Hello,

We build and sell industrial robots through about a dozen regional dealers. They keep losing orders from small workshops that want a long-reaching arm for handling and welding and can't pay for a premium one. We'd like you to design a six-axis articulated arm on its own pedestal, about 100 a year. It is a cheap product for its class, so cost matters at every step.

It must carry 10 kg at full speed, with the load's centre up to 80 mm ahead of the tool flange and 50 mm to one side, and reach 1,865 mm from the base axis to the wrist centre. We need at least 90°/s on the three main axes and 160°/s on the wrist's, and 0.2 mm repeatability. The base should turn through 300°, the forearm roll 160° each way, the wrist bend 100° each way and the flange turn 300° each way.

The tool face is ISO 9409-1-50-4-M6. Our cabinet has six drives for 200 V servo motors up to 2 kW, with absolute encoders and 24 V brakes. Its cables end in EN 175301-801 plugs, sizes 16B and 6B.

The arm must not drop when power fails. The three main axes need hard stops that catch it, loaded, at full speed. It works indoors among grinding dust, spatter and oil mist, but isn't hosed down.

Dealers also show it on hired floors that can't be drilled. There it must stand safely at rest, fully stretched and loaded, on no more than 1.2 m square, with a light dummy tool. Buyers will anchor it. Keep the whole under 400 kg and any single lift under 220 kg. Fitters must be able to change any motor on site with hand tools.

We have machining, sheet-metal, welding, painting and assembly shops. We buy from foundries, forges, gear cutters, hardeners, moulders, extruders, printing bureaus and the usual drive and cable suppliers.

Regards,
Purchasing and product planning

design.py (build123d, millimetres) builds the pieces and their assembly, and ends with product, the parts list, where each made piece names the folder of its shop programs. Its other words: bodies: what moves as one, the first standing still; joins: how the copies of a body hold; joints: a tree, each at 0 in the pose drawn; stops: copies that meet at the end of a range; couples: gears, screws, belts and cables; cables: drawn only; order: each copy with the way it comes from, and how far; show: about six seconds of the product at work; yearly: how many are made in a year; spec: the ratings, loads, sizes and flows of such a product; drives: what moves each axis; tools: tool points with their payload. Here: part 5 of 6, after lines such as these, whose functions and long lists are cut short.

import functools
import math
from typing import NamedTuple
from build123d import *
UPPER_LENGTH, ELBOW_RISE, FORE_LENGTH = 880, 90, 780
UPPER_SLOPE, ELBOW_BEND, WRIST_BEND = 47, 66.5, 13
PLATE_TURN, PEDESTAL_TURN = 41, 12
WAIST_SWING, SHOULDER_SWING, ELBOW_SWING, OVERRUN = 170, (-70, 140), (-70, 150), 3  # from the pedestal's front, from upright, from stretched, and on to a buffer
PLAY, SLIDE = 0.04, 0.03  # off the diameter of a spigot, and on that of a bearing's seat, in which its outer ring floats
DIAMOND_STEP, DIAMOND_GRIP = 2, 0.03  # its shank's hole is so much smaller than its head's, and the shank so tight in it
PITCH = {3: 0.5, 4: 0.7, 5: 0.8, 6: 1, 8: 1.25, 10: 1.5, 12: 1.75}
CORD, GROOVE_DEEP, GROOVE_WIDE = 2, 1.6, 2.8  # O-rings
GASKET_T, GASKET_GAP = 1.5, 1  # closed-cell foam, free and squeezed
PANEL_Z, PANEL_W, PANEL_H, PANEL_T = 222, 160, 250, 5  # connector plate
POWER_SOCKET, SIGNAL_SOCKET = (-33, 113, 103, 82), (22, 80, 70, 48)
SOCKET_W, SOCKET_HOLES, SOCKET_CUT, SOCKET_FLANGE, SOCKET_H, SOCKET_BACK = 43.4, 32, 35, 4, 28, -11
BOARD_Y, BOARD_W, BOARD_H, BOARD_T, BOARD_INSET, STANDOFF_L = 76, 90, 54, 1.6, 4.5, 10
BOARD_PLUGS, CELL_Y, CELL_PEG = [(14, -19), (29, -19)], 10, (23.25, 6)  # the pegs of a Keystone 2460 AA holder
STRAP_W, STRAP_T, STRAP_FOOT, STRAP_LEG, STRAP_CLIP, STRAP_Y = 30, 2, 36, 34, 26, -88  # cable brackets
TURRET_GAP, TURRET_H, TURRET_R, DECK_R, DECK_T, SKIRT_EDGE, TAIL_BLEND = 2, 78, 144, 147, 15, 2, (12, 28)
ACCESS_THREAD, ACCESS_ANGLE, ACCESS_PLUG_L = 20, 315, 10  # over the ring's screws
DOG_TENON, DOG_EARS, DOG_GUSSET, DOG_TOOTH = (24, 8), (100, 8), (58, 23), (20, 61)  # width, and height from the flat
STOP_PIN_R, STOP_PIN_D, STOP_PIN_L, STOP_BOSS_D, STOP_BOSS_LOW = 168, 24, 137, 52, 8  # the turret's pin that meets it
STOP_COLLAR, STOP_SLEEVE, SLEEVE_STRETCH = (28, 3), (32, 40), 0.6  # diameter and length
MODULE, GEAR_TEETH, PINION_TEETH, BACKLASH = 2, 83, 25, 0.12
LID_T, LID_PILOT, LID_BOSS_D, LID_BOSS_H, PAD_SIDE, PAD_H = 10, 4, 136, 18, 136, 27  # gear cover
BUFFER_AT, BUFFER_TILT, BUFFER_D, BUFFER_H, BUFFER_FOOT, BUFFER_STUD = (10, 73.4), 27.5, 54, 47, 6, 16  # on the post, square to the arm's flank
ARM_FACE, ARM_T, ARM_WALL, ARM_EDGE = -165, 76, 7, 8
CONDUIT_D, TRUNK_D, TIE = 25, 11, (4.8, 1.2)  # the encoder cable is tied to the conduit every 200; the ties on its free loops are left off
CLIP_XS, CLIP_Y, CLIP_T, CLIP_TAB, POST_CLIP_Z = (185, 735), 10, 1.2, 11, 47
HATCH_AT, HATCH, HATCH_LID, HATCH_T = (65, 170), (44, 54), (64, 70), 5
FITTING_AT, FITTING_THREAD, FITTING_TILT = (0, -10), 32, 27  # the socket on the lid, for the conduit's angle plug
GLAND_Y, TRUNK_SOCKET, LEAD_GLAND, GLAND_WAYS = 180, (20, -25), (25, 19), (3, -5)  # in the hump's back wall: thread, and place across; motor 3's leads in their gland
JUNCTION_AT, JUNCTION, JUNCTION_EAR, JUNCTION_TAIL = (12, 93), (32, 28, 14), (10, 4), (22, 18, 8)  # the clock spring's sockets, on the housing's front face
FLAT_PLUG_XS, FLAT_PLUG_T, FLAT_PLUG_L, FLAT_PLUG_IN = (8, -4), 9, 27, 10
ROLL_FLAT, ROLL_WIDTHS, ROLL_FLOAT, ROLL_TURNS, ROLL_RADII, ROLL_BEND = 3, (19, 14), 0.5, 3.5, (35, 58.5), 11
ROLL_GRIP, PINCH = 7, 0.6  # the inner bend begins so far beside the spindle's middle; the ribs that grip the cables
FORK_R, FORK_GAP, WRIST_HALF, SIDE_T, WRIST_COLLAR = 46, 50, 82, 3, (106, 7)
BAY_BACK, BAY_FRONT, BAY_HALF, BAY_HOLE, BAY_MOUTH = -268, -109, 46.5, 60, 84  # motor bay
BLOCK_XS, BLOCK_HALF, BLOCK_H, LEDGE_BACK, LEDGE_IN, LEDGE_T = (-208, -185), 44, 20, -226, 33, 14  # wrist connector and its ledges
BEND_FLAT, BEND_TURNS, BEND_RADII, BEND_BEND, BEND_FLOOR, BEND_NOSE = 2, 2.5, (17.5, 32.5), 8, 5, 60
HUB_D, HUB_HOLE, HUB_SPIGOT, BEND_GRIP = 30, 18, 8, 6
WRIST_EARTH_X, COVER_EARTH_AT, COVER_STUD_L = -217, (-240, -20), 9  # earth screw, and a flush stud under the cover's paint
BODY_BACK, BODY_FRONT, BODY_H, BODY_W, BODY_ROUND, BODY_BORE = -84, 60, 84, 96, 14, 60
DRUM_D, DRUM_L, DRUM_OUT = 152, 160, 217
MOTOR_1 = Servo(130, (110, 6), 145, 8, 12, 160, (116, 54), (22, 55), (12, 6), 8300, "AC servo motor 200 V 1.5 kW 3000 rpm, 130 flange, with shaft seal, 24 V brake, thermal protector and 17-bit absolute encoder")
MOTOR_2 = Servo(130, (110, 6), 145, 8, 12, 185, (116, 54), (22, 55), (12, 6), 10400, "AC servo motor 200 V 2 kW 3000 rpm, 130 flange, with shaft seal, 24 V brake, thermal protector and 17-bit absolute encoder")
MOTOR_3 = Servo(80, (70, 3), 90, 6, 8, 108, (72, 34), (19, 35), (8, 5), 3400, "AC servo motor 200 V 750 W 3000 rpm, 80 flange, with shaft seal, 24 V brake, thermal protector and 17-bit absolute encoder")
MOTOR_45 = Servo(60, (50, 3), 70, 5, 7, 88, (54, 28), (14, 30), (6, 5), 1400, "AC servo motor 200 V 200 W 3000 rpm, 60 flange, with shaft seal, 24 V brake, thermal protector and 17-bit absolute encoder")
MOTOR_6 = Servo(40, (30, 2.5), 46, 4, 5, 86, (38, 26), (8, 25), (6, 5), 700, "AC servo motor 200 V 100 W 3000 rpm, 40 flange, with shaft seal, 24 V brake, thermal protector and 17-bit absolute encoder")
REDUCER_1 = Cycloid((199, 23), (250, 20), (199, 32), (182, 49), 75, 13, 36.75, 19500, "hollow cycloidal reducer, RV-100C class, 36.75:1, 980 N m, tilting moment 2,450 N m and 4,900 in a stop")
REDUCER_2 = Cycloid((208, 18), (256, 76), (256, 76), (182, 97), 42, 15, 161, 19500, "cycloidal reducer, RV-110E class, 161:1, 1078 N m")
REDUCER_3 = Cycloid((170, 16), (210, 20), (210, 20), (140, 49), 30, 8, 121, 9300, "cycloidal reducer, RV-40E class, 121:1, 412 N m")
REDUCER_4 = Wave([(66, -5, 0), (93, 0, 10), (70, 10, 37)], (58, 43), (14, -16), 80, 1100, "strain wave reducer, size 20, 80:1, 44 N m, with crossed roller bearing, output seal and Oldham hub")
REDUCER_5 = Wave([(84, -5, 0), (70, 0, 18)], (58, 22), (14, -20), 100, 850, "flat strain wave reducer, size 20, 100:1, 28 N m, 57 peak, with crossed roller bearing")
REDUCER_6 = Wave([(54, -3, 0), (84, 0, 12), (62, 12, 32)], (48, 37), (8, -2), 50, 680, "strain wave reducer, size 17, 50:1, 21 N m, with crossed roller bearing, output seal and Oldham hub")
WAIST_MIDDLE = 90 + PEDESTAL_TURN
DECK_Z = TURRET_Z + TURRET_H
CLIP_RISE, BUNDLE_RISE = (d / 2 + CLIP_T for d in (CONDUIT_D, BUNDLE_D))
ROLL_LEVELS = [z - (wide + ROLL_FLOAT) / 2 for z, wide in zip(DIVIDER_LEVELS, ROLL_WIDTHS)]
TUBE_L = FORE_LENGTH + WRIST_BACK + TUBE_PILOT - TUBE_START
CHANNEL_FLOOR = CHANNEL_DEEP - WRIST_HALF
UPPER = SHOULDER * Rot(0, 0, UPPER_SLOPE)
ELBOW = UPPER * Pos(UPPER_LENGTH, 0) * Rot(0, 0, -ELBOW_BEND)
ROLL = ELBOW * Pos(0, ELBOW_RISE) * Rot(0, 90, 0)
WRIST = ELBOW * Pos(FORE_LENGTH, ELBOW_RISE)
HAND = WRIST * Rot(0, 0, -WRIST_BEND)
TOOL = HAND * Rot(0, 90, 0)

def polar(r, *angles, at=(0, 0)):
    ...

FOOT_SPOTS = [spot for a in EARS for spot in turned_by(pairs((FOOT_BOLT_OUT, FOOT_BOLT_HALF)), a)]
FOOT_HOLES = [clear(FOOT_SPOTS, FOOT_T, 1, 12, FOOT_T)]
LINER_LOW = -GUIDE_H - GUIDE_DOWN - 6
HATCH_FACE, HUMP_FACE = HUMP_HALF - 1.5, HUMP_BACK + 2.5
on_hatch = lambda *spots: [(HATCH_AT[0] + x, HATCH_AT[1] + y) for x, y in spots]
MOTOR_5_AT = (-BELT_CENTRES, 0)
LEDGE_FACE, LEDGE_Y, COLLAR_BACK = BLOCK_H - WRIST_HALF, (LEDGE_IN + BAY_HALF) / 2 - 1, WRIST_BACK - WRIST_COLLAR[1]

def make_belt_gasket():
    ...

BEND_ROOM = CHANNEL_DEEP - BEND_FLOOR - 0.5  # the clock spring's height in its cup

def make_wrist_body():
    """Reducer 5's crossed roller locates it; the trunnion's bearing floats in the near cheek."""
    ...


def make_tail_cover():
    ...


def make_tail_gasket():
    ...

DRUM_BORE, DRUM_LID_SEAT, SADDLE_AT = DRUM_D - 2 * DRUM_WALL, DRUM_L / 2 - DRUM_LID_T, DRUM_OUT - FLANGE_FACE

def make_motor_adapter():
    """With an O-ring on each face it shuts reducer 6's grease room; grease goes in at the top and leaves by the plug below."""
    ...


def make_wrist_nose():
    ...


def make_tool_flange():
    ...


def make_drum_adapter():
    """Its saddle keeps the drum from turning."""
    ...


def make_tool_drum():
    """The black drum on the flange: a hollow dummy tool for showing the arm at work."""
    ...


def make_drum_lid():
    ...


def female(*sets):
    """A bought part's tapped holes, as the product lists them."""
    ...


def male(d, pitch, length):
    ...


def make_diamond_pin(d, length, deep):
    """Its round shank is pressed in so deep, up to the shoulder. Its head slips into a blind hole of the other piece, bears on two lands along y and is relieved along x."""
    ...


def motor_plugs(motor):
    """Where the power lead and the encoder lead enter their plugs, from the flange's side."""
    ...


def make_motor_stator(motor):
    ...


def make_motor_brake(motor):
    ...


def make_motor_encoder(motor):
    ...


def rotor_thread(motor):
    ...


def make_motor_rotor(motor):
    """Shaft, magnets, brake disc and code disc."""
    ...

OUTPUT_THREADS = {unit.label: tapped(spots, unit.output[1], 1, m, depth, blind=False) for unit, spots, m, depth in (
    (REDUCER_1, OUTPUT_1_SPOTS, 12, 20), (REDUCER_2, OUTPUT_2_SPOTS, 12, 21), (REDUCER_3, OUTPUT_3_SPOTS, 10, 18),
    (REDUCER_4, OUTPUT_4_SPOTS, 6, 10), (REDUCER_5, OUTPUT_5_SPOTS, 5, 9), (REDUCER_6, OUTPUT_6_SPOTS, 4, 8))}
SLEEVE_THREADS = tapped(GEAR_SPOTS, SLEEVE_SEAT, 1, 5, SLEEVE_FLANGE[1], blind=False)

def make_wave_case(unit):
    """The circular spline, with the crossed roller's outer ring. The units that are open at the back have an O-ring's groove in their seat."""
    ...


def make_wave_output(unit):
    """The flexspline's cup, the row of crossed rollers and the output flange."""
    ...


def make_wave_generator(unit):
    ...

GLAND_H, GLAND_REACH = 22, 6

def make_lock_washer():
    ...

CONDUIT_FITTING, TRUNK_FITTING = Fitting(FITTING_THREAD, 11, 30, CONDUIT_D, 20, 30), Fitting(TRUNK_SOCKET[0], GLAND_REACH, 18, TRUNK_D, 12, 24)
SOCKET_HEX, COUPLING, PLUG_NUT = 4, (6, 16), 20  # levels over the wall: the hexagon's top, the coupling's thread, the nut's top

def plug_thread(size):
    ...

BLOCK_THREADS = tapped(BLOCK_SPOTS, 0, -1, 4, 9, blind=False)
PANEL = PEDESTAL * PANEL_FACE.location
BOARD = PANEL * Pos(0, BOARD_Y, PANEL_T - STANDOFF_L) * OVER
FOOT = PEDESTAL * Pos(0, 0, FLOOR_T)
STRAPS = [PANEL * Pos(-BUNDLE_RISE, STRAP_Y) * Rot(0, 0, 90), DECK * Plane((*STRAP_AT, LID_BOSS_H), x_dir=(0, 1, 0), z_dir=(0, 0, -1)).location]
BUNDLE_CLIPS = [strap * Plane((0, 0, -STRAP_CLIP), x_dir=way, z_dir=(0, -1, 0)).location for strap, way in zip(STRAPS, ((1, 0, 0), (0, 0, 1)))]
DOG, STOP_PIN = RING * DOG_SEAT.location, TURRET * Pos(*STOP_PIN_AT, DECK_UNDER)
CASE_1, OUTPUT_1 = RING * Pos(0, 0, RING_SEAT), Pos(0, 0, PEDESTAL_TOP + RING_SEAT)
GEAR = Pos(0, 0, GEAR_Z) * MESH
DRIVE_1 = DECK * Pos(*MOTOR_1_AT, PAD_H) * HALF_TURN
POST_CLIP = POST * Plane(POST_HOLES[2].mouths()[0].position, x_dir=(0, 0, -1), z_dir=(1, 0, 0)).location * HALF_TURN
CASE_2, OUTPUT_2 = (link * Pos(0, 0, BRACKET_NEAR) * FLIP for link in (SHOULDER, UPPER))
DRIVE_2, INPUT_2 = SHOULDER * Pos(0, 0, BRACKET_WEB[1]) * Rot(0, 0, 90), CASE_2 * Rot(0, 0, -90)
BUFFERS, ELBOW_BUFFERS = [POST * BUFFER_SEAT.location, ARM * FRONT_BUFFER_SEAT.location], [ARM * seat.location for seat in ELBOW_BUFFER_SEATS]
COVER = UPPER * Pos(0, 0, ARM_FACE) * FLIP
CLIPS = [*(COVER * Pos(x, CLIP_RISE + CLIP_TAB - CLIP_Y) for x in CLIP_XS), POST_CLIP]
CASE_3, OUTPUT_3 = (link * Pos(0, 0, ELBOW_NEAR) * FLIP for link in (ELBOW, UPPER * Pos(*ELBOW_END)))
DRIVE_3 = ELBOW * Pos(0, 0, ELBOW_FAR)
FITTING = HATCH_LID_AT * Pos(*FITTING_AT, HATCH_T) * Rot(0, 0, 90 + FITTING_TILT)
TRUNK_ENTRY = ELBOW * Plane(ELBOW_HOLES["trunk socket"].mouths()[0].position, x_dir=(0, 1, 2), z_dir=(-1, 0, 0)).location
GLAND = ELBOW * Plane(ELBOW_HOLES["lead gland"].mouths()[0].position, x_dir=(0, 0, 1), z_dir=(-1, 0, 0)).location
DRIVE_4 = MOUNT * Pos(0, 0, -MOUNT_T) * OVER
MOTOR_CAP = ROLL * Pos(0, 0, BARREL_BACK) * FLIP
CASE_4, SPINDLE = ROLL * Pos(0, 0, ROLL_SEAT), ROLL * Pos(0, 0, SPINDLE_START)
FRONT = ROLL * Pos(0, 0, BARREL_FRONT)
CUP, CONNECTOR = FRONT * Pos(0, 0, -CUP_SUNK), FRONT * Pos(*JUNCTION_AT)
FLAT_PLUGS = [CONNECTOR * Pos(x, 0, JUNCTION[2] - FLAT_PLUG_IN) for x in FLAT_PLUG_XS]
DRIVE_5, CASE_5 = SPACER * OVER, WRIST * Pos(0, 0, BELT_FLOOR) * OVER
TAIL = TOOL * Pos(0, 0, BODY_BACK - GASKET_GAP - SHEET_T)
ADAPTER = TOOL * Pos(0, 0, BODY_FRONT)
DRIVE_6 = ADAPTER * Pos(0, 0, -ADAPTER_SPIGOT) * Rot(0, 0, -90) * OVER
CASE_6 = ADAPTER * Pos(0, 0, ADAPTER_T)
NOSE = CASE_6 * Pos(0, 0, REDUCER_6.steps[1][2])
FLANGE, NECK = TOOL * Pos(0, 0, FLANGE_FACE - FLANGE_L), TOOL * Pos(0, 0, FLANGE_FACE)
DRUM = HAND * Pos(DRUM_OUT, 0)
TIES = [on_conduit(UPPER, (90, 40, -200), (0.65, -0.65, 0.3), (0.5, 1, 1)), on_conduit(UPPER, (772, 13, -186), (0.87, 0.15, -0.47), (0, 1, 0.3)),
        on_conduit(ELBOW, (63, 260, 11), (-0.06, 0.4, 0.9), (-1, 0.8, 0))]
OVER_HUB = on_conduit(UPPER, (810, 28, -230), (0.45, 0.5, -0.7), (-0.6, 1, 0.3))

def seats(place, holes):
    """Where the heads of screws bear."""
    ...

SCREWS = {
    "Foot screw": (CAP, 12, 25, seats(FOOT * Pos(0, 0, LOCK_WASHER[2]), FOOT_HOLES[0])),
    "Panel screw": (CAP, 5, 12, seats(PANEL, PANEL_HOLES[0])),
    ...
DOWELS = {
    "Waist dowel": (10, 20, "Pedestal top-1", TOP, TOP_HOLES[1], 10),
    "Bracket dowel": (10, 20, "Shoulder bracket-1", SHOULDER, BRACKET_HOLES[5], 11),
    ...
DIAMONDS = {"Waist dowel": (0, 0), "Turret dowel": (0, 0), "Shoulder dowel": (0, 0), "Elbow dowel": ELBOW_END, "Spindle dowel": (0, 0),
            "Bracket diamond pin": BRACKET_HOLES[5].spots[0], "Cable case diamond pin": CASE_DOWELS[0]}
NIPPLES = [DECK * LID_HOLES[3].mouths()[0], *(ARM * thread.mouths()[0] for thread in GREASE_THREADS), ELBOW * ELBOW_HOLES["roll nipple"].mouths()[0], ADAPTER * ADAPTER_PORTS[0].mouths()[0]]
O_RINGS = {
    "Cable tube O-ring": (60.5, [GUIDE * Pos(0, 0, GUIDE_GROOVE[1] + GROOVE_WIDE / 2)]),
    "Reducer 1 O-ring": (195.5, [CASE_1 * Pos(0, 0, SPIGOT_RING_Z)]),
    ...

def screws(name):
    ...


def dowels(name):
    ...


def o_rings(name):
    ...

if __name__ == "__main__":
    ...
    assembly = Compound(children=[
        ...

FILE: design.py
        WRIST * Pos(0, 0, WRIST_HALF) * make_belt_gasket(),  # Belt gasket-1
        HAND * make_wrist_body(),  # Wrist body-1
        TAIL * make_tail_cover(),  # Tail cover-1
        TOOL * Pos(0, 0, BODY_BACK - GASKET_T) * make_tail_gasket(),  # Tail gasket-1
        ADAPTER * make_motor_adapter(),  # Motor adapter-1
        DRIVE_6 * make_motor_stator(MOTOR_6),  # Motor 6 stator-1
        DRIVE_6 * make_motor_rotor(MOTOR_6),  # Motor 6 rotor-1
        DRIVE_6 * make_motor_brake(MOTOR_6),  # Motor 6 brake-1
        DRIVE_6 * make_motor_encoder(MOTOR_6),  # Motor 6 encoder-1
        CASE_6 * make_wave_case(REDUCER_6),  # Reducer 6 case-1
        CASE_6 * make_wave_output(REDUCER_6),  # Reducer 6 flexspline-1
        CASE_6 * Rot(0, 0, 90) * make_wave_generator(REDUCER_6),  # Reducer 6 wave generator-1
        NOSE * make_wrist_nose(),  # Wrist nose-1
        FLANGE * make_tool_flange(),  # Tool flange-1
        NECK * make_drum_adapter(),  # Drum adapter-1
        DRUM * make_tool_drum(),  # Tool drum-1
        DRUM * Pos(0, 0, DRUM_LID_SEAT) * make_drum_lid(),  # Drum lid-1
        *[seat * make_lock_washer() for seat in seats(FOOT, FOOT_HOLES[0])],  # Foot washer
        *screws("Foot screw"),  # Foot screw
        *screws("Panel screw"),  # Panel screw
        *screws("Receptacle screw"),  # Receptacle screw
        *screws("Board screw"),  # Board screw
        *screws("Earth screw"),  # Earth screw
        *screws("Waist ring screw"),  # Waist ring screw
        *screws("Cable bracket screw"),  # Cable bracket screw
        *screws("Harness clamp screw"),  # Harness clamp screw
        *screws("Cable tube screw"),  # Cable tube screw
        *screws("Reducer 1 screw"),  # Reducer 1 screw
        *screws("Waist stop screw"),  # Waist stop screw
        *screws("Stop pin screw"),  # Stop pin screw
        *screws("Turret screw"),  # Turret screw
        *screws("Centre gear screw"),  # Centre gear screw
        *screws("Gear cover screw"),  # Gear cover screw
        *screws("Pinion set screw"),  # Pinion set screw
        *screws("Motor 1 screw"),  # Motor 1 screw
        *screws("Stop post screw"),  # Stop post screw
        *screws("Bracket screw"),  # Bracket screw
        *screws("Reducer 2 screw"),  # Reducer 2 screw
        *screws("Input gear screw"),  # Input gear screw
        *screws("Motor 2 screw"),  # Motor 2 screw
        *screws("Shoulder bolt"),  # Shoulder bolt
        *screws("Shoulder cap screw"),  # Shoulder cap screw
        *screws("Clip screw"),  # Clip screw
        *screws("Arm cover screw"),  # Arm cover screw
        *screws("Elbow buffer screw"),  # Elbow buffer screw
        *screws("Elbow bolt"),  # Elbow bolt
        *screws("Elbow cap screw"),  # Elbow cap screw
        *screws("Reducer 3 screw"),  # Reducer 3 screw
        *screws("Motor 3 screw"),  # Motor 3 screw
        *screws("Drain plug"),  # Drain plug
        *screws("Small drain plug"),  # Small drain plug
        *screws("Elbow earth screw"),  # Elbow earth screw
        *screws("Elbow connector screw"),  # Elbow connector screw
        *screws("Junction lid screw"),  # Junction lid screw
        *screws("Motor 4 screw"),  # Motor 4 screw
        *screws("Motor mount screw"),  # Motor mount screw
        *screws("Roll hub screw"),  # Roll hub screw
        *screws("Roll cup screw"),  # Roll cup screw
        *screws("Motor cap screw"),  # Motor cap screw
        *screws("Reducer 4 screw"),  # Reducer 4 screw
        *screws("Spindle screw"),  # Spindle screw
        *screws("Tube screw"),  # Tube screw
        *screws("Cable case screw"),  # Cable case screw
        *screws("Wrist housing screw"),  # Wrist housing screw
        *screws("Slot cover screw"),  # Slot cover screw
        *screws("Motor 5 screw"),  # Motor 5 screw
        *screws("Motor plate screw"),  # Motor plate screw
        *screws("Motor pulley set screw"),  # Motor pulley set screw
        *screws("Driven pulley set screw"),  # Driven pulley set screw
        *screws("Reducer 5 screw"),  # Reducer 5 screw
        *screws("Wrist body screw"),  # Wrist body screw
        *screws("Trunnion screw"),  # Trunnion screw
        *screws("Wrist earth screw"),  # Wrist earth screw
        *screws("Connector screw"),  # Connector screw
        *screws("Wiring cover screw"),  # Wiring cover screw
        *screws("Bend cup screw"),  # Bend cup screw
        *screws("Pivot plate screw"),  # Pivot plate screw
        *screws("Cover nose screw"),  # Cover nose screw
        *screws("Belt cover screw"),  # Belt cover screw
        *screws("Motor 6 screw"),  # Motor 6 screw
        *screws("Wave generator screw"),  # Wave generator screw
        *screws("Wrist nose screw"),  # Wrist nose screw
        *screws("Tail cover screw"),  # Tail cover screw
        *screws("Tool flange screw"),  # Tool flange screw
        *screws("Drum adapter screw"),  # Drum adapter screw
        *screws("Drum screw"),  # Drum screw
        *dowels("Waist dowel"),  # Waist dowel
        *dowels("Bracket dowel"),  # Bracket dowel
        *dowels("Bracket diamond pin"),  # Bracket diamond pin
        *dowels("Cable case dowel"),  # Cable case dowel
        *dowels("Cable case diamond pin"),  # Cable case diamond pin
        *dowels("Spindle dowel"),  # Spindle dowel
        *dowels("Wrist dowel"),  # Wrist dowel
        *dowels("Tool dowel"),  # Tool dowel
        *dowels("Turret dowel"),  # Turret dowel
        *dowels("Shoulder dowel"),  # Shoulder dowel
        *dowels("Elbow dowel"),  # Elbow dowel
        *dowels("Roll dowel"),  # Roll dowel
        *dowels("Bend dowel"),  # Bend dowel
        *dowels("Twist dowel"),  # Twist dowel
        *o_rings("Cable tube O-ring"),  # Cable tube O-ring
        *o_rings("Reducer 1 O-ring"),  # Reducer 1 O-ring
        *o_rings("Turret O-ring"),  # Turret O-ring
        *o_rings("Shoulder O-ring"),  # Shoulder O-ring
        *o_rings("Elbow O-ring"),  # Elbow O-ring
        *o_rings("Reducer 2 O-ring"),  # Reducer 2 O-ring
        *o_rings("Reducer 3 O-ring"),  # Reducer 3 O-ring
        *o_rings("Large motor O-ring"),  # Large motor O-ring
        *o_rings("Motor 3 O-ring"),  # Motor 3 O-ring
        *o_rings("Motor 4 O-ring"),  # Motor 4 O-ring
        *o_rings("Motor mount O-ring"),  # Motor mount O-ring
        *o_rings("Reducer 4 O-ring"),  # Reducer 4 O-ring
        *o_rings("Motor 6 O-ring"),  # Motor 6 O-ring
        *o_rings("Reducer 6 O-ring"),  # Reducer 6 O-ring
    ])


# ================================================================ the product
BLUE, BLACK, BLACKENED = "#0b5fb4 paint", "black paint", "blackened steel"
S235, C45, GEAR_STEEL, IRON = "mild steel S235", "steel C45", "case-hardening steel 16MnCr5", "ductile iron"
S355, TOUGH_STEEL = "structural steel S355", "alloy steel 42CrMo4"  # the latter is bought quenched and tempered
A356, AL_BAR, AL_SHEET = "aluminium A356", "aluminium 6061-T6", "aluminium 5052-H32"
ACETAL, PA12, FOAM = "acetal (POM)", "PA12", "foam"
MADE = {
    "Floor plate": (S235, "#8d9299 paint"), "Pedestal foot": (S235, BLUE), "Pedestal front": (S235, BLUE), "Pedestal back": (S235, BLUE), "Pedestal top": (S235, BLUE),
    "Connector plate": (S235, "zinc steel"), "Battery board": ("FR4", "green"), "Waist ring": (IRON, BLACK), "Cable tube": (C45, BLACKENED),
    "Cable bracket": (S235, "zinc steel"), "Tube liner": (ACETAL, "black plastic"), "Waist stop": (TOUGH_STEEL, BLACKENED),
    "Turret": (IRON, BLUE), "Centre gear": (GEAR_STEEL, "steel"), "Pinion": (GEAR_STEEL, "steel"), "Gear cover": (AL_BAR, BLUE), "Stop post": (S235, BLUE),
    "Shoulder bracket": (IRON, BLUE), "Upper arm": (A356, BLUE), "Arm cover": (A356, BLUE), "Shoulder ring": (C45, BLACKENED), "Shoulder cap": (AL_SHEET, BLUE),
    "Elbow ring": (C45, BLACKENED), "Elbow cap": (AL_SHEET, BLUE), "Elbow housing": (A356, BLUE), "Junction lid": (AL_SHEET, BLUE), "Motor cap": (AL_BAR, BLACK),
    "Roll spindle": (AL_BAR, "aluminium"), "Cable case": (A356, BLUE), "Forearm tube": (AL_BAR, BLUE),
    "Wrist housing": (A356, BLUE), "Slot cover": (AL_SHEET, BLUE), "Motor plate": (S235, "zinc steel"), "Motor pulley": (AL_BAR, "aluminium"),
    "Driven pulley": (AL_BAR, "aluminium"), "Trunnion": (AL_BAR, "aluminium"),
    "Wiring cover": (AL_SHEET, BLUE), "Belt cover": (AL_SHEET, BLUE), "Wrist body": (AL_BAR, BLUE), "Tail cover": (AL_SHEET, BLUE), "Motor adapter": (AL_BAR, BLACK),
    "Wrist nose": (AL_BAR, BLACK), "Tool flange": (C45, BLACKENED), "Drum adapter": (AL_BAR, BLACK), "Tool drum": (AL_BAR, BLACK), "Drum lid": (AL_SHEET, BLACK),
    "Motor spacer": (S235, "zinc steel"), **{name: (PA12, "white plastic") for name in ("Roll cup", "Roll anchor", "Bend cup", "Bend hub")},
    **{f"{name} gasket": (FOAM, "black rubber") for name in ("Junction", "Slot", "Wiring", "Belt", "Tail")},  # closed-cell EPDM, self-adhesive
    "Waist stop pin": (S355, BLACKENED), "Motor mount": (AL_BAR, "aluminium"), "Roll divider": (ACETAL, "white plastic"), "Pivot plate": (S235, "zinc steel"),
}


def unit_parts(name, unit, parts):
    """A bought unit's parts, each with its finish, its share of the mass and its tapped holes."""
    return {f"{name} {part}": {"bought": unit.label, "material": "steel", "finish": finish, "grams": round(share * unit.grams), **({"threads": female(*holes)} if holes else {})}
            for part, finish, share, *holes in parts}


def motor_parts(name, motor):
    return unit_parts(name, motor, [("stator", BLACK, 0.55), ("rotor", "steel", 0.2, rotor_thread(motor)), ("brake", BLACK, 0.19), ("encoder", "black plastic", 0.06)])


def cycloid_parts(name, unit, *input_holes):
    return unit_parts(name, unit, [("case", BLACK, 0.28), ("output", BLACKENED, 0.648, OUTPUT_THREADS[unit.label]), ("bearing", "steel", 0.015), ("seal", "black rubber", 0.002),
                                   ("input", "steel", 0.04, *input_holes)])


def wave_parts(name, unit):
    return unit_parts(name, unit, [("case", BLACKENED, 0.52), ("flexspline", "steel", 0.33, OUTPUT_THREADS[unit.label]), ("wave generator", "steel", 0.15)])


def bought(label, material, finish, grams, **more):
    return {"bought": label, "material": material, "finish": finish, "grams": grams, **more}


def diamond_pin(d, length, deep):
    label = f"shouldered diamond locating pin, hardened and ground, head {d - PLAY:g}x{length - deep}, shank {d - DIAMOND_STEP + DIAMOND_GRIP:g}x{deep}"
    return bought(label, "steel", "steel", round(7.85e-3 * make_diamond_pin(d, length, deep).volume, 1))


def bearing_parts(name, label, grams):
    return {f"{name} {ring}": bought(label, "steel", "steel", grams / 2) for ring in ("inner", "outer")}


def buffer_parts(name, label, grams, foot_grams, m, stud):
    return {name: bought(label, "TPU", "black rubber", grams), f"{name} foot": bought(label, "steel", BLACKENED, foot_grams, threads=male(m, PITCH[m], stud))}


def round_connector(name, size, poles, entry, socket_grams, plug_grams):
    """The socket's insert clips in from outside, on the finished loom."""
    coupling = female(plug_thread(size))
    return {f"{name} socket": bought(f"keyed round socket M{size.thread}x1.5 with sealing ring, {poles}", "aluminium", BLACK, socket_grams,
                                     threads=[*male(size.thread, 1.5, size.depth), {**coupling[0], "male": True}]),
            f"{name} plug": bought(f"keyed round angle plug with coupling nut, {poles}, with strain relief for {entry}", "aluminium", BLACK, plug_grams, threads=coupling)}


PIECES = {
    **{name: {"folder": name.lower().replace(" ", "_"), "material": material, "finish": finish, **({"flexible": True} if name == "Roll divider" else {})}
       for name, (material, finish) in MADE.items()},
    **motor_parts("Motor 1", MOTOR_1), **motor_parts("Motor 2", MOTOR_2), **motor_parts("Motor 3", MOTOR_3), **motor_parts("Wrist motor", MOTOR_45), **motor_parts("Motor 6", MOTOR_6),
    **cycloid_parts("Reducer 1", REDUCER_1, SLEEVE_THREADS), **cycloid_parts("Reducer 2", REDUCER_2), **cycloid_parts("Reducer 3", REDUCER_3),
    **wave_parts("Reducer 4", REDUCER_4), **wave_parts("Reducer 5", REDUCER_5), **wave_parts("Reducer 6", REDUCER_6),
    **bearing_parts("Gear bearing", "ball bearing 6814, 70x90x10", 135), **bearing_parts("Tube bearing", "ball bearing 6820-2RS, 100x125x13", 310),
    **bearing_parts("Wrist bearing", "ball bearing 6812-2RS, 60x78x10", 105),
    "Cable tube seal": bought("radial shaft seal 60x75x8 NBR", "rubber NBR", "black rubber", 20),
    "Forearm seal": bought("radial shaft seal 100x112x8 NBR", "rubber NBR", "black rubber", 25),
    "Belt": bought("toothed belt HTD 400-5M-9", "rubber CR", "black rubber", 14),
    **{name: bought("eyebolt M12x15, short shank", "steel", finish, 170, threads=male(12, PITCH[12], DECK_T)) for name, finish in (("Eyebolt", "zinc steel"), ("Shoulder eyebolt", BLUE))},
    **buffer_parts("Buffer", "polyurethane stop buffer 54x47 with M12 stud, 330 J over 22 mm", 100, 120, 12, BUFFER_STUD),
    **{name: bought("polyurethane block buffer 60x30x40 on a steel plate, 228 J over 19 mm", *rest)
       for name, *rest in (("Elbow buffer", "TPU", "black rubber", 71), ("Elbow buffer foot", "steel", BLACKENED, 41))},
    "Waist stop sleeve": bought("polyurethane bush, 90 Shore A, 32x40, for a 24 pin", "TPU", "black rubber", 18),
    "Access plug": bought("screw plug DIN 906 M20x1.5", "steel", BLACKENED, 20, threads=male(ACCESS_THREAD, 1.5, ACCESS_PLUG_L)),
    "Grease nipple": bought("grease nipple DIN 71412 A M6", "steel", "zinc steel", 3, threads=male(6, PITCH[6], 5.5)),
    # The crimped modules clip out of their frames, and pass the cable tube and the conduit on their finished leads
    "Power receptacle": bought("heavy-duty modular socket size 16B, keyed, 250 V: 2 x 3 poles 40 A, 8 poles 16 A, 17 poles 10 A, and earth", "aluminium", "grey paint", 290),
    "Encoder receptacle": bought("heavy-duty modular socket size 6B, keyed, 50 V: 2 x 25 poles 4 A, with screen clamps", "aluminium", "grey paint", 190),
    **round_connector("Arm power", CONDUIT_FITTING, "20 poles and earth, 250 V 16 A", "25 mm conduit", 55, 110),
    **round_connector("Arm encoder", TRUNK_FITTING, "24 poles and screen, 50 V 2 A", "8 to 12 mm cable", 20, 40),
    **{name: bought("connector block with two latching keyed plugs for flat cable: power, 250 V 7 A, and encoders, 50 V 3 A", "PBT-GF30 V0", "grey plastic", grams)
       for name, grams in (("Elbow connector", 22), ("Wrist power plug", 9), ("Wrist encoder plug", 7))},
    "Wrist connector": bought("connector block with separate keyed plugs for power, 250 V 7 A, and for encoders, 50 V 3 A", "PBT-GF30 V0", "grey plastic", 45, threads=female(BLOCK_THREADS)),
    "Conduit clip": bought("P-clip DIN 3016 for 25 mm conduit", "steel", "zinc steel", 12),
    "Harness clamp": bought("cable clamp, rubber-lined P-clip DIN 3016 for a 31 mm bundle", "steel", "zinc steel", 17),
    "Cable tie": bought("cable tie 4.8 x 200", "PA6", "white plastic", 1),  # its head is left off
    "Harness clamp nut": {"bought": "ISO4032 M5"},
    "Cable gland": bought("split cable gland M25x1.5, with ways for 8 and 5 mm", "PA6", "black plastic", 18, threads=male(LEAD_GLAND[0], 1.5, GLAND_REACH)),
    "Standoff": {"bought": f"STANDOFF M3x{STANDOFF_L}"},
    "Earth nut": {"bought": "ISO4032 M6"},
    "Cover earth nut": {"bought": "ISO4032 M4"},
    "Cover earth stud": bought("flush self-clinching earth stud M4x12, knurled", "steel", BLUE, 1.3, threads=male(4, PITCH[4], COVER_STUD_L)),
    "Foot washer": bought("serrated safety washer VS 12, 13x18x1.5", "steel", BLACKENED, 1.3),
    **{name: {"bought": f"{standard} M{m}x{length}", "finish": BLACKENED} for name, (standard, m, length, _) in SCREWS.items()},
    **{name: diamond_pin(d, length, deep) if name in DIAMONDS else {"bought": f"ISO2338 {d}x{length}"} for name, (d, length, *_, deep) in DOWELS.items()},

    **{name: {"bought": f"ORING {bore:g}x{CORD}", "material": "rubber NBR"} for name, (bore, _) in O_RINGS.items()},
}
COUNTS = {"Foot washer": len(FOOT_SPOTS), "Standoff": 4, "Eyebolt": 2, "Conduit clip": len(CLIPS), "Cable tie": len(TIES), **{f"Reducer {n} bearing": 2 for n in (1, 2, 3)},
          **dict.fromkeys(("Cable bracket", "Harness clamp", "Harness clamp nut", "Buffer", "Buffer foot", "Elbow buffer", "Elbow buffer foot", "Roll divider"), 2),
          **{name: len(row[3]) for name, row in SCREWS.items()}, **{name: len(row[4].spots) for name, row in DOWELS.items()}}


def every(*names):
    """The copies of these pieces; a name with a number is that copy alone."""
    return [copy for name in names for copy in ([name] if name not in PIECES else [f"{name}-{k + 1}" for k in range(COUNTS.get(name, 1))])]


def motor_case(name, k=1):
    return [f"{name} {part}-{k}" for part in ("stator", "brake", "encoder")]


def motor(name, k=1):
    return [*motor_case(name, k), f"{name} rotor-{k}"]


def cycloid_case(n):
    return every(*(f"Reducer {n} {part}" for part in ("case", "bearing", "seal")))


def wave(n):
    return every(*(f"Reducer {n} {part}" for part in ("case", "flexspline", "wave generator")))


def point(place, x=0, y=0, z=0):
    return [round(v, 4) for v in (place * Pos(x, y, z)).position]


def heading(place, x=0, y=0, z=1):
    return [round(v, 6) for v in ((place * Pos(x, y, z)).position - place.position).normalized()]


BODIES = {
    "base": every("Floor plate"),
    "turret": every("Reducer 1 output", "Turret O-ring", "Turret", "Turret screw", "Gear cover", "Gear cover screw", "Gear bearing outer", "Cable tube seal", *motor_case("Motor 1"),
                    "Motor 1 screw", "Large motor O-ring-1", "Large motor O-ring-2", "Stop post", "Stop post screw", "Buffer-1", "Buffer foot-1", "Eyebolt", "Shoulder eyebolt", "Grease nipple-1", "Drain plug-2",
                    "Turret dowel", "Access plug", "Cable bracket-2", "Cable bracket screw-3", "Cable bracket screw-4", "Harness clamp-2", "Harness clamp screw-2", "Harness clamp nut-2",
                    "Conduit clip-3", "Clip screw-3", "Waist stop pin", "Waist stop sleeve", "Stop pin screw",
                    "Shoulder bracket", "Bracket screw", "Bracket dowel", "Bracket diamond pin", *cycloid_case(2), "Reducer 2 O-ring", "Reducer 2 screw", *motor_case("Motor 2"), "Motor 2 screw"),
    "centre gear": every("Reducer 1 input", "Centre gear", "Centre gear screw", "Gear bearing inner"),
    "rotor 1": every("Motor 1 rotor", "Pinion", "Pinion set screw"),
    "rotor 2": every("Motor 2 rotor", "Reducer 2 input", "Input gear screw-1"),
    "upper arm": every("Reducer 2 output", "Upper arm", "Arm cover", "Arm cover screw", "Shoulder ring", "Shoulder bolt", "Shoulder cap", "Shoulder cap screw", "Elbow ring", "Elbow bolt",
                       "Elbow cap", "Elbow cap screw", "Conduit clip-1", "Conduit clip-2", "Clip screw-1", "Clip screw-2", "Reducer 3 output", "Shoulder O-ring", "Elbow O-ring",
                       "Shoulder dowel", "Elbow dowel", "Grease nipple-2", "Grease nipple-3", "Buffer-2", "Buffer foot-2", "Elbow buffer", "Elbow buffer foot", "Elbow buffer screw",
                       "Cable tie-1", "Cable tie-2"),
    "elbow housing": every("Elbow housing", *cycloid_case(3), "Reducer 3 O-ring", "Reducer 3 screw", *motor_case("Motor 3"), "Motor 3 O-ring", "Motor 3 screw", "Drain plug-3",
                           "Elbow earth screw", "Elbow connector", "Wrist power plug", "Wrist encoder plug", "Elbow connector screw", "Junction gasket", "Junction lid", "Junction lid screw",
                           "Cable gland", "Arm power socket", "Arm power plug", "Arm encoder socket", "Arm encoder plug", "Roll cup", "Roll cup screw", "Grease nipple-4", "Small drain plug-1",
                           *motor_case("Wrist motor", 1), "Motor 4 screw", "Motor 4 O-ring", "Motor mount", "Motor mount O-ring", "Motor mount screw", "Motor cap", "Motor cap screw",
                           "Reducer 4 case", "Reducer 4 O-ring", "Reducer 4 screw", "Cable case", "Cable case screw", "Cable case dowel", "Cable case diamond pin", "Tube bearing outer", "Forearm seal", "Cable tie-3"),
    "rotor 3": every("Motor 3 rotor", "Reducer 3 input", "Input gear screw-2"),
    "rotor 4": every("Wrist motor rotor-1", "Reducer 4 wave generator", "Roll hub screw"),
    "forearm": every("Reducer 4 flexspline", "Roll spindle", "Spindle screw", "Spindle dowel", "Tube screw", "Forearm tube", "Tube bearing inner", "Wrist dowel", "Wrist housing",
                     "Wrist housing screw", "Slot cover", "Slot cover screw", *motor_case("Wrist motor", 2), "Motor 5 screw", "Motor plate", "Motor plate screw", "Belt", "Reducer 5 case",
                     "Reducer 5 screw", "Wrist bearing outer", "Wrist earth screw", "Wrist connector", "Connector screw", "Roll anchor", "Roll divider", "Roll dowel", "Motor spacer",
                     "Bend cup", "Bend cup screw", "Pivot plate", "Pivot plate screw", "Cover nose screw", "Slot gasket", "Wiring gasket", "Belt gasket",
                     "Wiring cover", "Cover earth stud", "Cover earth nut", "Wiring cover screw", "Belt cover", "Belt cover screw"),
    "rotor 5": every("Wrist motor rotor-2", "Motor pulley", "Motor pulley set screw"),
    "driven pulley": every("Reducer 5 wave generator", "Driven pulley", "Driven pulley set screw"),
    "wrist": every("Reducer 5 flexspline", "Wrist body", "Wrist body screw", "Tail cover", "Tail cover screw", "Motor adapter", *motor_case("Motor 6"), "Motor 6 screw",
                   "Reducer 6 case", "Wrist nose", "Wrist nose screw", "Bend dowel", "Trunnion", "Trunnion screw", "Wrist bearing inner", "Bend hub", "Tail gasket",
                   "Motor 6 O-ring", "Reducer 6 O-ring", "Grease nipple-5", "Small drain plug-2"),
    "rotor 6": every("Motor 6 rotor", "Reducer 6 wave generator", "Wave generator screw"),
    "flange": every("Reducer 6 flexspline", "Tool flange", "Tool flange screw", "Twist dowel", "Tool dowel", "Drum adapter", "Drum adapter screw", "Tool drum", "Drum screw", "Drum lid"),
}


def hinge(name, on, moves, place, *travel):
    return {"name": name, "type": "hinge", "on": on, "moves": moves, "at": point(place), "axis": heading(place), **({"range": list(travel)} if travel else {})}


UPRIGHT = UPPER_SLOPE - 90
JOINTS = [
    hinge("waist", "base", "turret", OUTPUT_1, WAIST_MIDDLE - WAIST_SWING, WAIST_MIDDLE + WAIST_SWING),
    hinge("shoulder", "turret", "upper arm", CASE_2, *(UPRIGHT + a for a in SHOULDER_SWING)),
    hinge("elbow", "upper arm", "elbow housing", CASE_3, *(a - ELBOW_BEND for a in ELBOW_SWING)),
    hinge("roll", "elbow housing", "forearm", FRONT, -180, 180),
    hinge("bend", "forearm", "wrist", CASE_5, -120 - WRIST_BEND, 120 - WRIST_BEND),
    hinge("twist", "wrist", "flange", FLANGE, -360, 360),
    hinge("centre gear", "turret", "centre gear", GEAR), hinge("rotor 1", "turret", "rotor 1", DRIVE_1),
    hinge("rotor 2", "turret", "rotor 2", INPUT_2), hinge("rotor 3", "elbow housing", "rotor 3", CASE_3), hinge("rotor 4", "elbow housing", "rotor 4", CASE_4),
    hinge("driven pulley", "forearm", "driven pulley", CASE_5), hinge("rotor 5", "forearm", "rotor 5", DRIVE_5), hinge("rotor 6", "wrist", "rotor 6", CASE_6),
]


def stop(joint, end, overrun, *between):
    """A mechanical stop, so far past the lower (0) or upper (1) end of the controller's range."""
    limit = next(row["range"][end] for row in JOINTS if row["name"] == joint)
    return {"joint": joint, "at": limit + (overrun if end else -overrun), "between": every(*between)}


WAIST_OVERRUN = round(180 - WAIST_SWING - math.degrees(math.asin((DOG_TOOTH[0] + STOP_SLEEVE[0]) / 2 / STOP_PIN_R)), 1)
# The wrist's three axes are limited by the controller alone
STOPS = [*(stop("waist", end, WAIST_OVERRUN, "Waist stop sleeve", "Waist stop") for end in (0, 1)),
         stop("shoulder", 0, OVERRUN, "Upper arm", "Buffer-1"), stop("shoulder", 1, OVERRUN, "Buffer-2", "Turret"),
         *(stop("elbow", end, OVERRUN, "Elbow housing", f"Elbow buffer-{end + 1}") for end in (0, 1))]


def geared(follows, joint, ratio, *between):
    return {"follows": follows, "drive": joint, "ratio": ratio, "between": every(*between), "unit": True}


COUPLES = [
    # Motor 1 rides on reducer 1's output, which takes one turn off its ratio: 118.7:1 with the spur stage.
    geared("centre gear", "waist", REDUCER_1.ratio - 1, "Reducer 1 input", "Reducer 1 output"),
    {"follows": "rotor 1", "drive": "centre gear", "ratio": -GEAR_TEETH / PINION_TEETH, "between": every("Pinion", "Centre gear")},
    geared("rotor 2", "shoulder", REDUCER_2.ratio, "Reducer 2 input", "Reducer 2 output"),
    geared("rotor 3", "elbow", -REDUCER_3.ratio, "Reducer 3 input", "Reducer 3 output"),
    geared("rotor 4", "roll", -REDUCER_4.ratio, "Reducer 4 wave generator", "Reducer 4 flexspline"),
    geared("driven pulley", "bend", -REDUCER_5.ratio, "Reducer 5 wave generator", "Reducer 5 flexspline"),
    {"follows": "rotor 5", "drive": "driven pulley", "between": every("Motor pulley", "Driven pulley"), "belt": "Belt-1"},
    geared("rotor 6", "twist", -REDUCER_6.ratio, "Reducer 6 wave generator", "Reducer 6 flexspline"),
]
# Rated torque: the motor's 4.8, 6.4, 2.4, 0.64, 0.64 and 0.32 N m, by the ratio, at 80% in the cycloids and 70% in the strain waves; the bend's are its reducer's limits
DRIVES = [{"joint": joint, "by": [f"{name} stator-{k}", f"{name} rotor-{k}"], "rated": rated, "peak": peak, "speed": speed, "brake": True} for joint, name, k, rated, peak, speed in (
    ("waist", "Motor 1", 1, 450, 1200, 150), ("shoulder", "Motor 2", 1, 800, 2400, 110), ("elbow", "Motor 3", 1, 230, 690, 148),
    ("roll", "Wrist motor", 1, 35, 74, 225), ("bend", "Wrist motor", 2, 28, 57, 180), ("twist", "Motor 6", 1, 11, 33, 360))]

JOINS = [
    *[[f"Pedestal {a}-1", f"Pedestal {b}-1", "weld"] for a, b in (("front", "foot"), ("back", "foot"), ("front", "back"), ("front", "top"), ("back", "top"))],  # MAG, ground flush
    ["Drum lid-1", "Tool drum-1", "glue"],
    *[[copy, "Roll spindle-1", "snap"] for copy in every("Roll divider")],
    *[[block, foot, "glue"] for block, foot in zip(every("Elbow buffer"), every("Elbow buffer foot"))],  # bonded by the buffers' maker
    *[[copy, "Connector plate-1", "press"] for copy in every("Standoff")],  # self-clinching; their heads are left off
    ["Cover earth stud-1", "Wiring cover-1", "press"],  # self-clinching; its sunk head and ribs are drawn as one plain shank
    *[[copy, row[2], "press"] for name, row in DOWELS.items() for copy in every(name)],  # the round dowels are m6 in H7, drawn at their nominal size
    # Each ball bearing is pressed on its journal by its inner ring, up to a shoulder; its outer ring slides in the housing.
    # The journals are k5 and the seals' rubber rims 0.3 over size; both are drawn at their nominal size
    *[[*every(a, b), "press"] for a, b in (("Gear bearing inner", "Reducer 1 input"), ("Cable tube seal", "Gear cover"), ("Tube bearing inner", "Forearm tube"), ("Forearm seal", "Cable case"),
                                           ("Wrist bearing inner", "Trunnion"), ("Tube liner", "Cable tube"), ("Waist stop sleeve", "Waist stop pin"))],
    *[[*every(a, b), "glue"] for a, b in (("Bend hub", "Trunnion"), ("Junction gasket", "Elbow housing"), ("Slot gasket", "Wrist housing"),
                                          ("Wiring gasket", "Wiring cover"), ("Belt gasket", "Wrist housing"), ("Tail gasket", "Wrist body"))],
]


def put(names, place=Location(), way=(0, 0, 1), travel=60):
    """These pieces come from that way of the place's frame."""
    return {"put": every(*names.split(", ")) if isinstance(names, str) else names, "from": heading(place, *way), "travel": travel}


def first(names):
    return {"put": every(names) if isinstance(names, str) else names}


def group(name, *steps):
    return {"group": name, "steps": list(steps)}


def drive_in(name):
    """Screws go in along their own axes; a name with a number is that screw alone."""
    piece, _, k = name.rpartition("-") if name not in SCREWS else (name, "", 1)
    *_, length, places = SCREWS[piece]
    return put(name, places[int(k) - 1], travel=length + 2)


def press_in(name):
    _, length, _, place, holes, _ = DOWELS[name]
    return put(name, place * holes.mouths()[0], travel=length)


def harness_clamp(k):
    strap, clip = STRAPS[k - 1], BUNDLE_CLIPS[k - 1]
    return [put(f"Cable bracket-{k}", strap, BACK), drive_in(f"Cable bracket screw-{2 * k - 1}"), drive_in(f"Cable bracket screw-{2 * k}"),
            put(f"Harness clamp-{k}", clip, travel=20), drive_in(f"Harness clamp screw-{k}"), put(f"Harness clamp nut-{k}", clip, BACK, 20)]


def elbow_buffer(k):
    return [put(f"Elbow buffer-{k}, Elbow buffer foot-{k}", ELBOW_BUFFERS[k - 1], travel=20), drive_in(f"Elbow buffer screw-{2 * k - 1}"), drive_in(f"Elbow buffer screw-{2 * k}")]


BACK = (0, 0, -1)
ORDER = [
    first("Floor plate"),
    group("pedestal", first("Pedestal foot"), put("Pedestal front"), put("Pedestal back"), put("Pedestal top")),
    put("@pedestal"), put("Foot washer", travel=20), drive_in("Foot screw"), press_in("Waist dowel"),
    group("waist ring", first("Waist ring"), drive_in("Drain plug-1")), put("@waist ring", travel=100),
    group("cable tube", first("Cable tube"), put("Cable tube O-ring", way=BACK, travel=20)), put("@cable tube", travel=100), drive_in("Cable tube screw"),
    group("reducer 1", first([*cycloid_case(1), *every("Reducer 1 output", "Reducer 1 input")]), put("Reducer 1 O-ring", way=BACK, travel=25), put("Turret O-ring")),
    put("@reducer 1", travel=160), drive_in("Reducer 1 screw"), drive_in("Waist ring screw"),
    put("Waist stop", DOG, travel=20), drive_in("Waist stop screw"),
    group("stop pin", first("Waist stop pin"), put("Waist stop sleeve", travel=STOP_PIN_L)),
    group("turret", first("Turret"), press_in("Turret dowel"), put("Stop post"), drive_in("Stop post screw"), put("Access plug", travel=15),
          put("@stop pin", way=BACK, travel=70), drive_in("Stop pin screw")),
    put("@turret", travel=110), drive_in("Turret screw"), put("Centre gear"), drive_in("Centre gear screw"), put("Gear bearing inner, Gear bearing outer", travel=25),
    group("gear cover", first("Gear cover"), put("Cable tube seal", way=BACK, travel=25), put("Grease nipple-1")),
    put("@gear cover"), drive_in("Gear cover screw"), put("Tube liner", travel=-LINER_LOW + 5),
    group("bracket", first("Shoulder bracket"), press_in("Bracket dowel"), press_in("Bracket diamond pin"), drive_in("Drain plug-2")), put("@bracket"), drive_in("Bracket screw"),
    *harness_clamp(2), put("Buffer-1, Buffer foot-1", BUFFERS[0], travel=20), put("Conduit clip-3", POST_CLIP), drive_in("Clip screw-3"),
    group("motor 1", first(motor("Motor 1")), put("Large motor O-ring-1", way=BACK), put("Pinion", way=BACK), drive_in("Pinion set screw")), put("@motor 1", travel=80), drive_in("Motor 1 screw"),
    put("Eyebolt, Shoulder eyebolt", travel=30),
    group("reducer 2", first([*cycloid_case(2), *every("Reducer 2 output")]), put("Reducer 2 O-ring", CASE_2, BACK, 25), put("Shoulder O-ring", CASE_2)),
    put("@reducer 2", CASE_2), drive_in("Reducer 2 screw"),
    group("motor 2", first(motor("Motor 2")), put("Large motor O-ring-2", DRIVE_2, BACK), put("Reducer 2 input", DRIVE_2, BACK), drive_in("Input gear screw-1")),
    put("@motor 2", DRIVE_2, travel=180), drive_in("Motor 2 screw"),
    group("upper arm", first("Upper arm"), press_in("Shoulder dowel"), press_in("Elbow dowel"), put("Buffer-2, Buffer foot-2", BUFFERS[1], travel=20),
          *elbow_buffer(1), *elbow_buffer(2), put("Grease nipple-2, Grease nipple-3", COVER)),
    put("@upper arm", COVER, travel=100), put("Shoulder ring", COVER), drive_in("Shoulder bolt"), put("Shoulder cap", COVER), drive_in("Shoulder cap screw"),
    group("reducer 3", first([*cycloid_case(3), *every("Reducer 3 output")]), put("Reducer 3 O-ring", CASE_3, BACK, 25), put("Elbow O-ring", CASE_3)),
    group("motor 3", first(motor("Motor 3")), put("Motor 3 O-ring", DRIVE_3, BACK), put("Reducer 3 input", DRIVE_3, BACK), drive_in("Input gear screw-2")),
    group("motor mount", first("Motor mount"), put("Motor mount O-ring", ROLL, travel=20), put("Motor 4 O-ring", ROLL, BACK, 20)),
    group("motor 4", first(motor("Wrist motor", 1)), put("@motor mount", ROLL), drive_in("Motor 4 screw"), put("Reducer 4 wave generator", ROLL), drive_in("Roll hub screw")),
    group("reducer 4", first(every("Reducer 4 case", "Reducer 4 flexspline")), put("Reducer 4 O-ring", ROLL, BACK, 20)),
    group("junction lid", first("Junction lid"), put("Arm power socket", ELBOW)),
    group("elbow", first("Elbow housing"), drive_in("Drain plug-3"), drive_in("Small drain plug-1"), put("Grease nipple-4", ELBOW), press_in("Cable case dowel"), press_in("Cable case diamond pin"),
          put("Cable gland, Arm encoder socket", ROLL, BACK, 15), drive_in("Elbow earth screw"), put("Elbow connector", ROLL), drive_in("Elbow connector screw"), put("Junction gasket", ELBOW),
          put("@reducer 3", CASE_3), drive_in("Reducer 3 screw"), put("@motor 3", DRIVE_3, travel=150), drive_in("Motor 3 screw"),
          put("@reducer 4", ROLL, travel=120), drive_in("Reducer 4 screw"), put("@motor 4", DRIVE_4, travel=160), drive_in("Motor mount screw"),
          put("Motor cap", MOTOR_CAP), drive_in("Motor cap screw"), put("@junction lid", ELBOW), drive_in("Junction lid screw")),
    put("@elbow", ELBOW), put("Elbow ring", COVER), drive_in("Elbow bolt"), put("Elbow cap", COVER), drive_in("Elbow cap screw"),
    group("tube", first("Forearm tube"), press_in("Wrist dowel")),
    # The spindle stands on the tube while both coils are wound; the cup goes over them last, and their ends slide into its horn
    group("clock spring", first("Roll spindle"), press_in("Roll dowel"), press_in("Spindle dowel"),
          put("@tube", ROLL), drive_in("Tube screw"), put("Tube bearing inner, Tube bearing outer", ROLL, travel=TUBE_L),
          put("Roll divider-2", ROLL, BACK, 90), put("Roll anchor", ROLL, (0, -1, 0), 45), put("Roll divider-1", ROLL, BACK, 90), put("Roll cup", ROLL, BACK, 90)),
    put("@clock spring", ROLL, travel=110), drive_in("Spindle screw"), drive_in("Roll cup screw"), put("Wrist power plug, Wrist encoder plug", ROLL, travel=25),
    group("cable case", first("Cable case"), put("Forearm seal", ROLL, BACK, 80)), put("@cable case", ROLL, travel=TUBE_L + 60), drive_in("Cable case screw"),
    put("Wrist housing", ROLL, travel=120), drive_in("Wrist housing screw"), put("Slot gasket", ROLL, travel=160), put("Slot cover", ROLL, travel=160), drive_in("Slot cover screw"),
    group("motor 5", first(motor("Wrist motor", 2)), put("Motor spacer", WRIST), put("Motor plate", WRIST), drive_in("Motor 5 screw"), put("Motor pulley", WRIST), drive_in("Motor pulley set screw")),
    put("@motor 5", WRIST, travel=160), drive_in("Motor plate screw"),
    group("wrist body", first("Wrist body"), press_in("Bend dowel"), put("Tail gasket", TOOL, BACK), put("Tail cover", TOOL, BACK), drive_in("Tail cover screw")),
    put("@wrist body", ROLL, travel=150),
    group("reducer 5", first(wave(5)), put("Driven pulley", WRIST), drive_in("Driven pulley set screw")),
    put("@reducer 5", WRIST), drive_in("Reducer 5 screw"), drive_in("Wrist body screw"),
    {"put": every("Belt"), "in_place": "wound"},  # hooked under the driven pulley's flange, slid over the motor's, and tensioned by the motor plate
    # Motor 6 goes in with its leads plugged; they are drawn out through the body's open side, and the trunnion is threaded over them
    group("motor adapter", first("Motor adapter"), put("Motor 6 O-ring", TOOL, BACK, 20), put("Grease nipple-5", NIPPLES[4], travel=20), drive_in("Small drain plug-2")),
    group("motor 6", first(motor("Motor 6")), put("@motor adapter", TOOL), drive_in("Motor 6 screw"), put("Reducer 6 wave generator", TOOL), drive_in("Wave generator screw")),
    group("reducer 6", first(every("Reducer 6 case", "Reducer 6 flexspline")), put("Reducer 6 O-ring", TOOL, BACK, 20)),
    put("@motor 6", TOOL, travel=130), put("@reducer 6", TOOL), put("Wrist nose", TOOL), drive_in("Wrist nose screw"),
    group("tool flange", first("Tool flange"), press_in("Twist dowel"), press_in("Tool dowel")), put("@tool flange", TOOL), drive_in("Tool flange screw"),
    group("trunnion", first("Trunnion"), put("Wrist bearing inner, Wrist bearing outer", WRIST, BACK, 15), put("Bend hub", WRIST, BACK, 15)),
    put("@trunnion", WRIST, BACK), drive_in("Trunnion screw"),
    put("Bend cup", WRIST, BACK, 30), drive_in("Bend cup screw"), put("Pivot plate", WRIST, BACK), drive_in("Pivot plate screw"),
    drive_in("Wrist earth screw"), put("Wrist connector", WRIST, BACK), drive_in("Connector screw"),
    group("wiring cover", first("Wiring cover"), put("Cover earth stud", WRIST, BACK, 15), put("Cover earth nut", WRIST), put("Wiring gasket", WRIST)),
    put("@wiring cover", WRIST, BACK), drive_in("Wiring cover screw"), drive_in("Cover nose screw"),
    put("Belt gasket", WRIST), put("Belt cover", WRIST), drive_in("Belt cover screw"),
    put("Conduit clip-1, Conduit clip-2", COVER), drive_in("Clip screw-1"), drive_in("Clip screw-2"), put("Arm cover", COVER), drive_in("Arm cover screw"),
    put("Arm power plug", FITTING, travel=30), put("Arm encoder plug", TRUNK_ENTRY, travel=30), {"put": every("Cable tie"), "in_place": "tied"},
    group("connector plate", first("Connector plate"), put("Standoff", PANEL, travel=15), put("Power receptacle, Encoder receptacle", PANEL), drive_in("Receptacle screw"),
          drive_in("Earth screw"), put("Earth nut", PANEL), put("Battery board", BOARD), drive_in("Board screw"), *harness_clamp(1)),
    put("@connector plate", PANEL, travel=90), drive_in("Panel screw"),
    put("Drum adapter", TOOL), drive_in("Drum adapter screw"),
    group("drum", first("Tool drum"), put("Drum lid", DRUM)), put("@drum", TOOL), put("Drum screw", TOOL, travel=DRUM_D + 30),
]


def through(body, place, *points):
    """Points of a cable in a link's frame: x, y, z and the way it runs there."""
    return [[body, point(place, *p[:3]), heading(place, *p[3:])] for p in points]


def cable(d, finish, *runs):
    return {"d": d, "finish": finish, "through": [p for run in runs for p in run]}


def into_motor(body, place, unit, k):
    """The end of a motor's power lead (0) or encoder lead (1)."""
    return through(body, place, (*motor_plugs(unit)[k], 0, 0, 1))


def from_panel(x, y, lean=0):
    return through("base", PANEL, (x, y, SOCKET_END, 0, -lean, -1))


def through_the_waist(name):
    """From the clamp on the connector plate, in a loop down to the floor and up the cable tube, to the clamp on the turret."""
    r, angle = BUNDLE[name]
    (x, y), (out, beside) = polar(r, angle)[0], polar(r, angle - PANEL_ANGLE)[0]
    clamp, middle = -STRAP_CLIP - CLIP_TAB - BUNDLE_RISE - out, PANEL_ANGLE + 90
    return [*through("base", PANEL, *((beside, STRAP_Y + end, clamp, 0, -1, 0) for end in (6, -6))),
            *through("base", Rot(0, 0, middle), (beside, -LOOP_R, LOOP_Z - LOOP_R + out, 0, 1, 0), (beside, -out, LOOP_Z, 0, 0, 1)),
            *through("turret", WORLD, *((x, y, DECK_Z + LID_BOSS_H + STRAP_CLIP + end, 0, 0, 1) for end in (-6, 6)))]


def tied(out):
    """On the conduit at the lower hood's tie, or so far beside its middle."""
    return through("upper arm", TIES[0], (out, 0, 0, 0, 0, 1))


def over_elbow(out):
    """Likewise from the upper hood's tie over the hub, and through the last tie over the hump."""
    on_the_arm = [p for place in (TIES[1], OVER_HUB) for p in through("upper arm", place, (out, 0, 0, 0, 0, 1))]
    return on_the_arm + through("elbow housing", TIES[2], *((out, 0, end * TIE[0] / 2, 0, 0, 1) for end in (-1, 1)))


def at_post(out, *ends):
    """In the stop post's clip, or so far beside its middle."""
    (up, back), = polar(out, 40)
    return through("turret", POST_CLIP, *((end, -CLIP_RISE - CLIP_TAB - up, CLIP_RISE + back, 1, 0, 0) for end in ends))


def on_arm(y, *spots):
    return through("upper arm", UPPER, *((x, y, z, 1, 0, 0) for x, z in spots))


def in_hump(*points):
    return through("elbow housing", ELBOW, *points)


def into_fitting(place, size):
    return through("elbow housing", place, (size.reach, 0, PLUG_NUT + size.bend, -1, 0, 0), (size.bend + 1, 0, PLUG_NUT + size.bend, -1, 0, 0))


def from_socket(k, a, b):
    """Into the hump, from so far off the middle of the power socket (0) or the encoder socket (1)."""
    (x, y), = on_hatch(FITTING_AT)
    return in_hump(((x + a, y + b, HATCH_FACE + GASKET_GAP + HATCH_T - CONDUIT_FITTING.depth, 0, 0, -1), (HUMP_FACE + TRUNK_FITTING.depth, GLAND_Y + a, TRUNK_SOCKET[1] + b, 1, 0, 0))[k])


def in_gland(k, *levels):
    return through("elbow housing", GLAND, *((0, GLAND_WAYS[k], z, 0, 0, 1) for z in levels))


def to_motor_3(k, inside, spot):
    """Out through the gland in the hump's back wall, and over the barrel."""
    return cable(MOTOR_3.leads[k], LEAD[k], inside, in_gland(k, -GLAND_REACH, GLAND_H), in_hump(spot), into_motor("elbow housing", DRIVE_3, MOTOR_3, k))


def to_motor_4(k, pins, *bight):
    """In a bight that lets the motor come out by 100 before it is unplugged, down the duct, and along the motor's top."""
    z, y, _ = motor_plugs(MOTOR_45)[k]
    way = in_hump(*bight, (10, 141, z, -1, -0.6, 0), (-35, ELBOW_RISE + y, z, -1, 0, 0))
    return cable(MOTOR_45.leads[k], LEAD[k], from_socket(k, *pins), way, into_motor("elbow housing", DRIVE_4, MOTOR_45, k))


def to_elbow_connector(k, pins, spot, tail):
    return cable(LOOM_D, LEAD[k], from_socket(k, *pins), in_hump(spot), through("elbow housing", CONNECTOR, (*tail, -JUNCTION_TAIL[2], 0, 0, 1)))


def spiral(bodies, place, z, radii, turns, grow=0):
    """A clock spring's quarter turns, clockwise from +y inward; the last two go with the hub."""
    (inner, outer), count = radii, round(4 * turns)
    spots = [(*polar(outer + grow - (outer - inner) * k / count, 90 - 90 * k)[0], z, *polar(1, -90 * k)[0], 0) for k in range(1, count)]
    return through(bodies[0], place, *spots[:-2]) + through(bodies[1], place, *spots[-2:])


def through_axis_4(k):
    """From its plug in a loop, folded into the cup's horn, round the spindle, folded again behind the anchor, and down the tube to the wrist connector."""
    (inner, outer), z, r, lane = ROLL_RADII, ROLL_LEVELS[k], ROLL_BEND, (-6, -13)[k]
    (plug, y, end), back, x = (FRONT.inverse() * FLAT_PLUGS[k] * Pos(0, 0, FLAT_PLUG_L)).position, (-r - ROLL_FLAT - 1, -r)[k], ROLL_GRIP - ROLL_BEND
    outside = through("elbow housing", FRONT, (plug, y, end, 0, 0, 1), ((plug + back) / 2, y, end + (plug - back) / 2, -1, 0, 0), (back, y, end, 0, 0, -1),
                      (-r, y - r - (end - r - z) / 3, z, 0, -1, 0), (-r, outer + r, z, 0, -1, 0), (0, outer, z, 1, 0, 0))
    inside = through("forearm", FRONT, (ROLL_GRIP, -inner, z, -1, 0, 0), (x, r - inner, z, 0, 1, 0), (x, lane, z + inner - r + lane, 0, 0, 1))
    wrist = through("forearm", WRIST, (-330, lane, -x, 1, 0, 0), (BAY_BACK, lane, -20, 1, 0, -1), (BLOCK_XS[0], lane, BLOCK_MID, 1, 0, -0.3))
    return cable(ROLL_FLAT, LEAD[k], outside, spiral(("elbow housing", "forearm"), FRONT, z, ROLL_RADII, ROLL_TURNS), inside, wrist)


def to_motor_5(k, x):
    """An arch from the wrist connector to the motor's plug."""
    across, y, _ = motor_plugs(MOTOR_45)[k]
    end, spring = MOTOR_5_AT[0] - across, -20
    way = [(x, LEDGE_IN - 6, LEDGE_FACE, 0, 0, 1), (x, y, spring, 0, 0, 1), ((x + end) / 2, y, (end - x) / 2 + spring, 1, 0, 0), (end, y, spring, 0, 0, -1)]
    return cable(MOTOR_45.leads[k], LEAD[k], through("forearm", WRIST, *way), into_motor("forearm", DRIVE_5, MOTOR_45, k))


def through_axis_5(k):
    """Round motor 5 and along the near cheek's channel, round the hub, and folded in through the trunnion to motor 6."""
    (inner, outer), r, out, z = BEND_RADII, BEND_BEND, (k - 0.5) * BEND_FLAT, CHANNEL_FLOOR - BEND_ROOM / 2
    way = [(BLOCK_XS[1], out - 24, z, 1, -0.4, 0), (MOTOR_5_AT[0], out - 33, z, 1, 0, 0), (-122 - out, -16, z, 1, 2, 0), (BAY_FRONT + 4, out, z, 1, 0, 0),
           (-outer - r, out, z, 1, 0, 0), (-outer - out, r, z, 0, 1, 0)]
    hub = [(inner + out, BEND_GRIP, z, 0, -1, 0), (inner - r, BEND_GRIP - r - out, z, -1, 0, 0), (inner - 2 * r, BEND_GRIP - r - out, z + r, 0, 0, 1), (inner - 2 * r, -out - 2, -BODY_W / 2, 0, 0, 1)]
    return cable(BEND_FLAT, LEAD[k], through("forearm", WRIST, *way), spiral(("forearm", "wrist"), WRIST * Rot(0, 0, 90), z, BEND_RADII, BEND_TURNS, out), through("wrist", HAND, *hub),
                 into_motor("wrist", DRIVE_6, MOTOR_6, k))


def battery_lead(k, x):
    """From a plug of the battery board to the encoder receptacle."""
    (x0, y0, z0), y = (PANEL.inverse() * BOARD * Pos(*BOARD_PLUGS[k], BOARD_T + 7)).position, SIGNAL_SOCKET[0] + 9
    return cable(3, SIGNAL, through("base", PANEL, (x0, y0, z0, 0, 0, -1), ((x0 + x) / 2, (y0 + y) / 2, z0 - 14, x - x0, y - y0, 0), (x, y, SOCKET_END, 0, 0, 1)))


WORLD, CONDUIT, POWER, SIGNAL, EARTH = Location(), "#4d4238 plastic", "black rubber", "#24262a plastic", "#7a9a1e plastic"
LEAD, ARM_POWER_D, LOOM_D = (POWER, SIGNAL), 14, 6
CLIP_Z, SOCKET_END, BLOCK_MID = ARM_FACE - CLIP_RISE, PANEL_T + SOCKET_BACK, BLOCK_H / 2 - WRIST_HALF
PANEL_ANGLE, LOOP_R, LOOP_Z = 30 + PEDESTAL_TURN, 73, 120
# The leads in the waist's clamps: how far off the axis, and toward which angle
BUNDLE = {"arm power": (8.2, 235), "arm encoders": (9.7, 323), "power 1": (9.2, 38), "encoder 1": (12.2, 85), "power 2": (9.2, 133), "encoder 2": (12.2, 180)}
POWER_Y, SIGNAL_Y = POWER_SOCKET[0], SIGNAL_SOCKET[0]
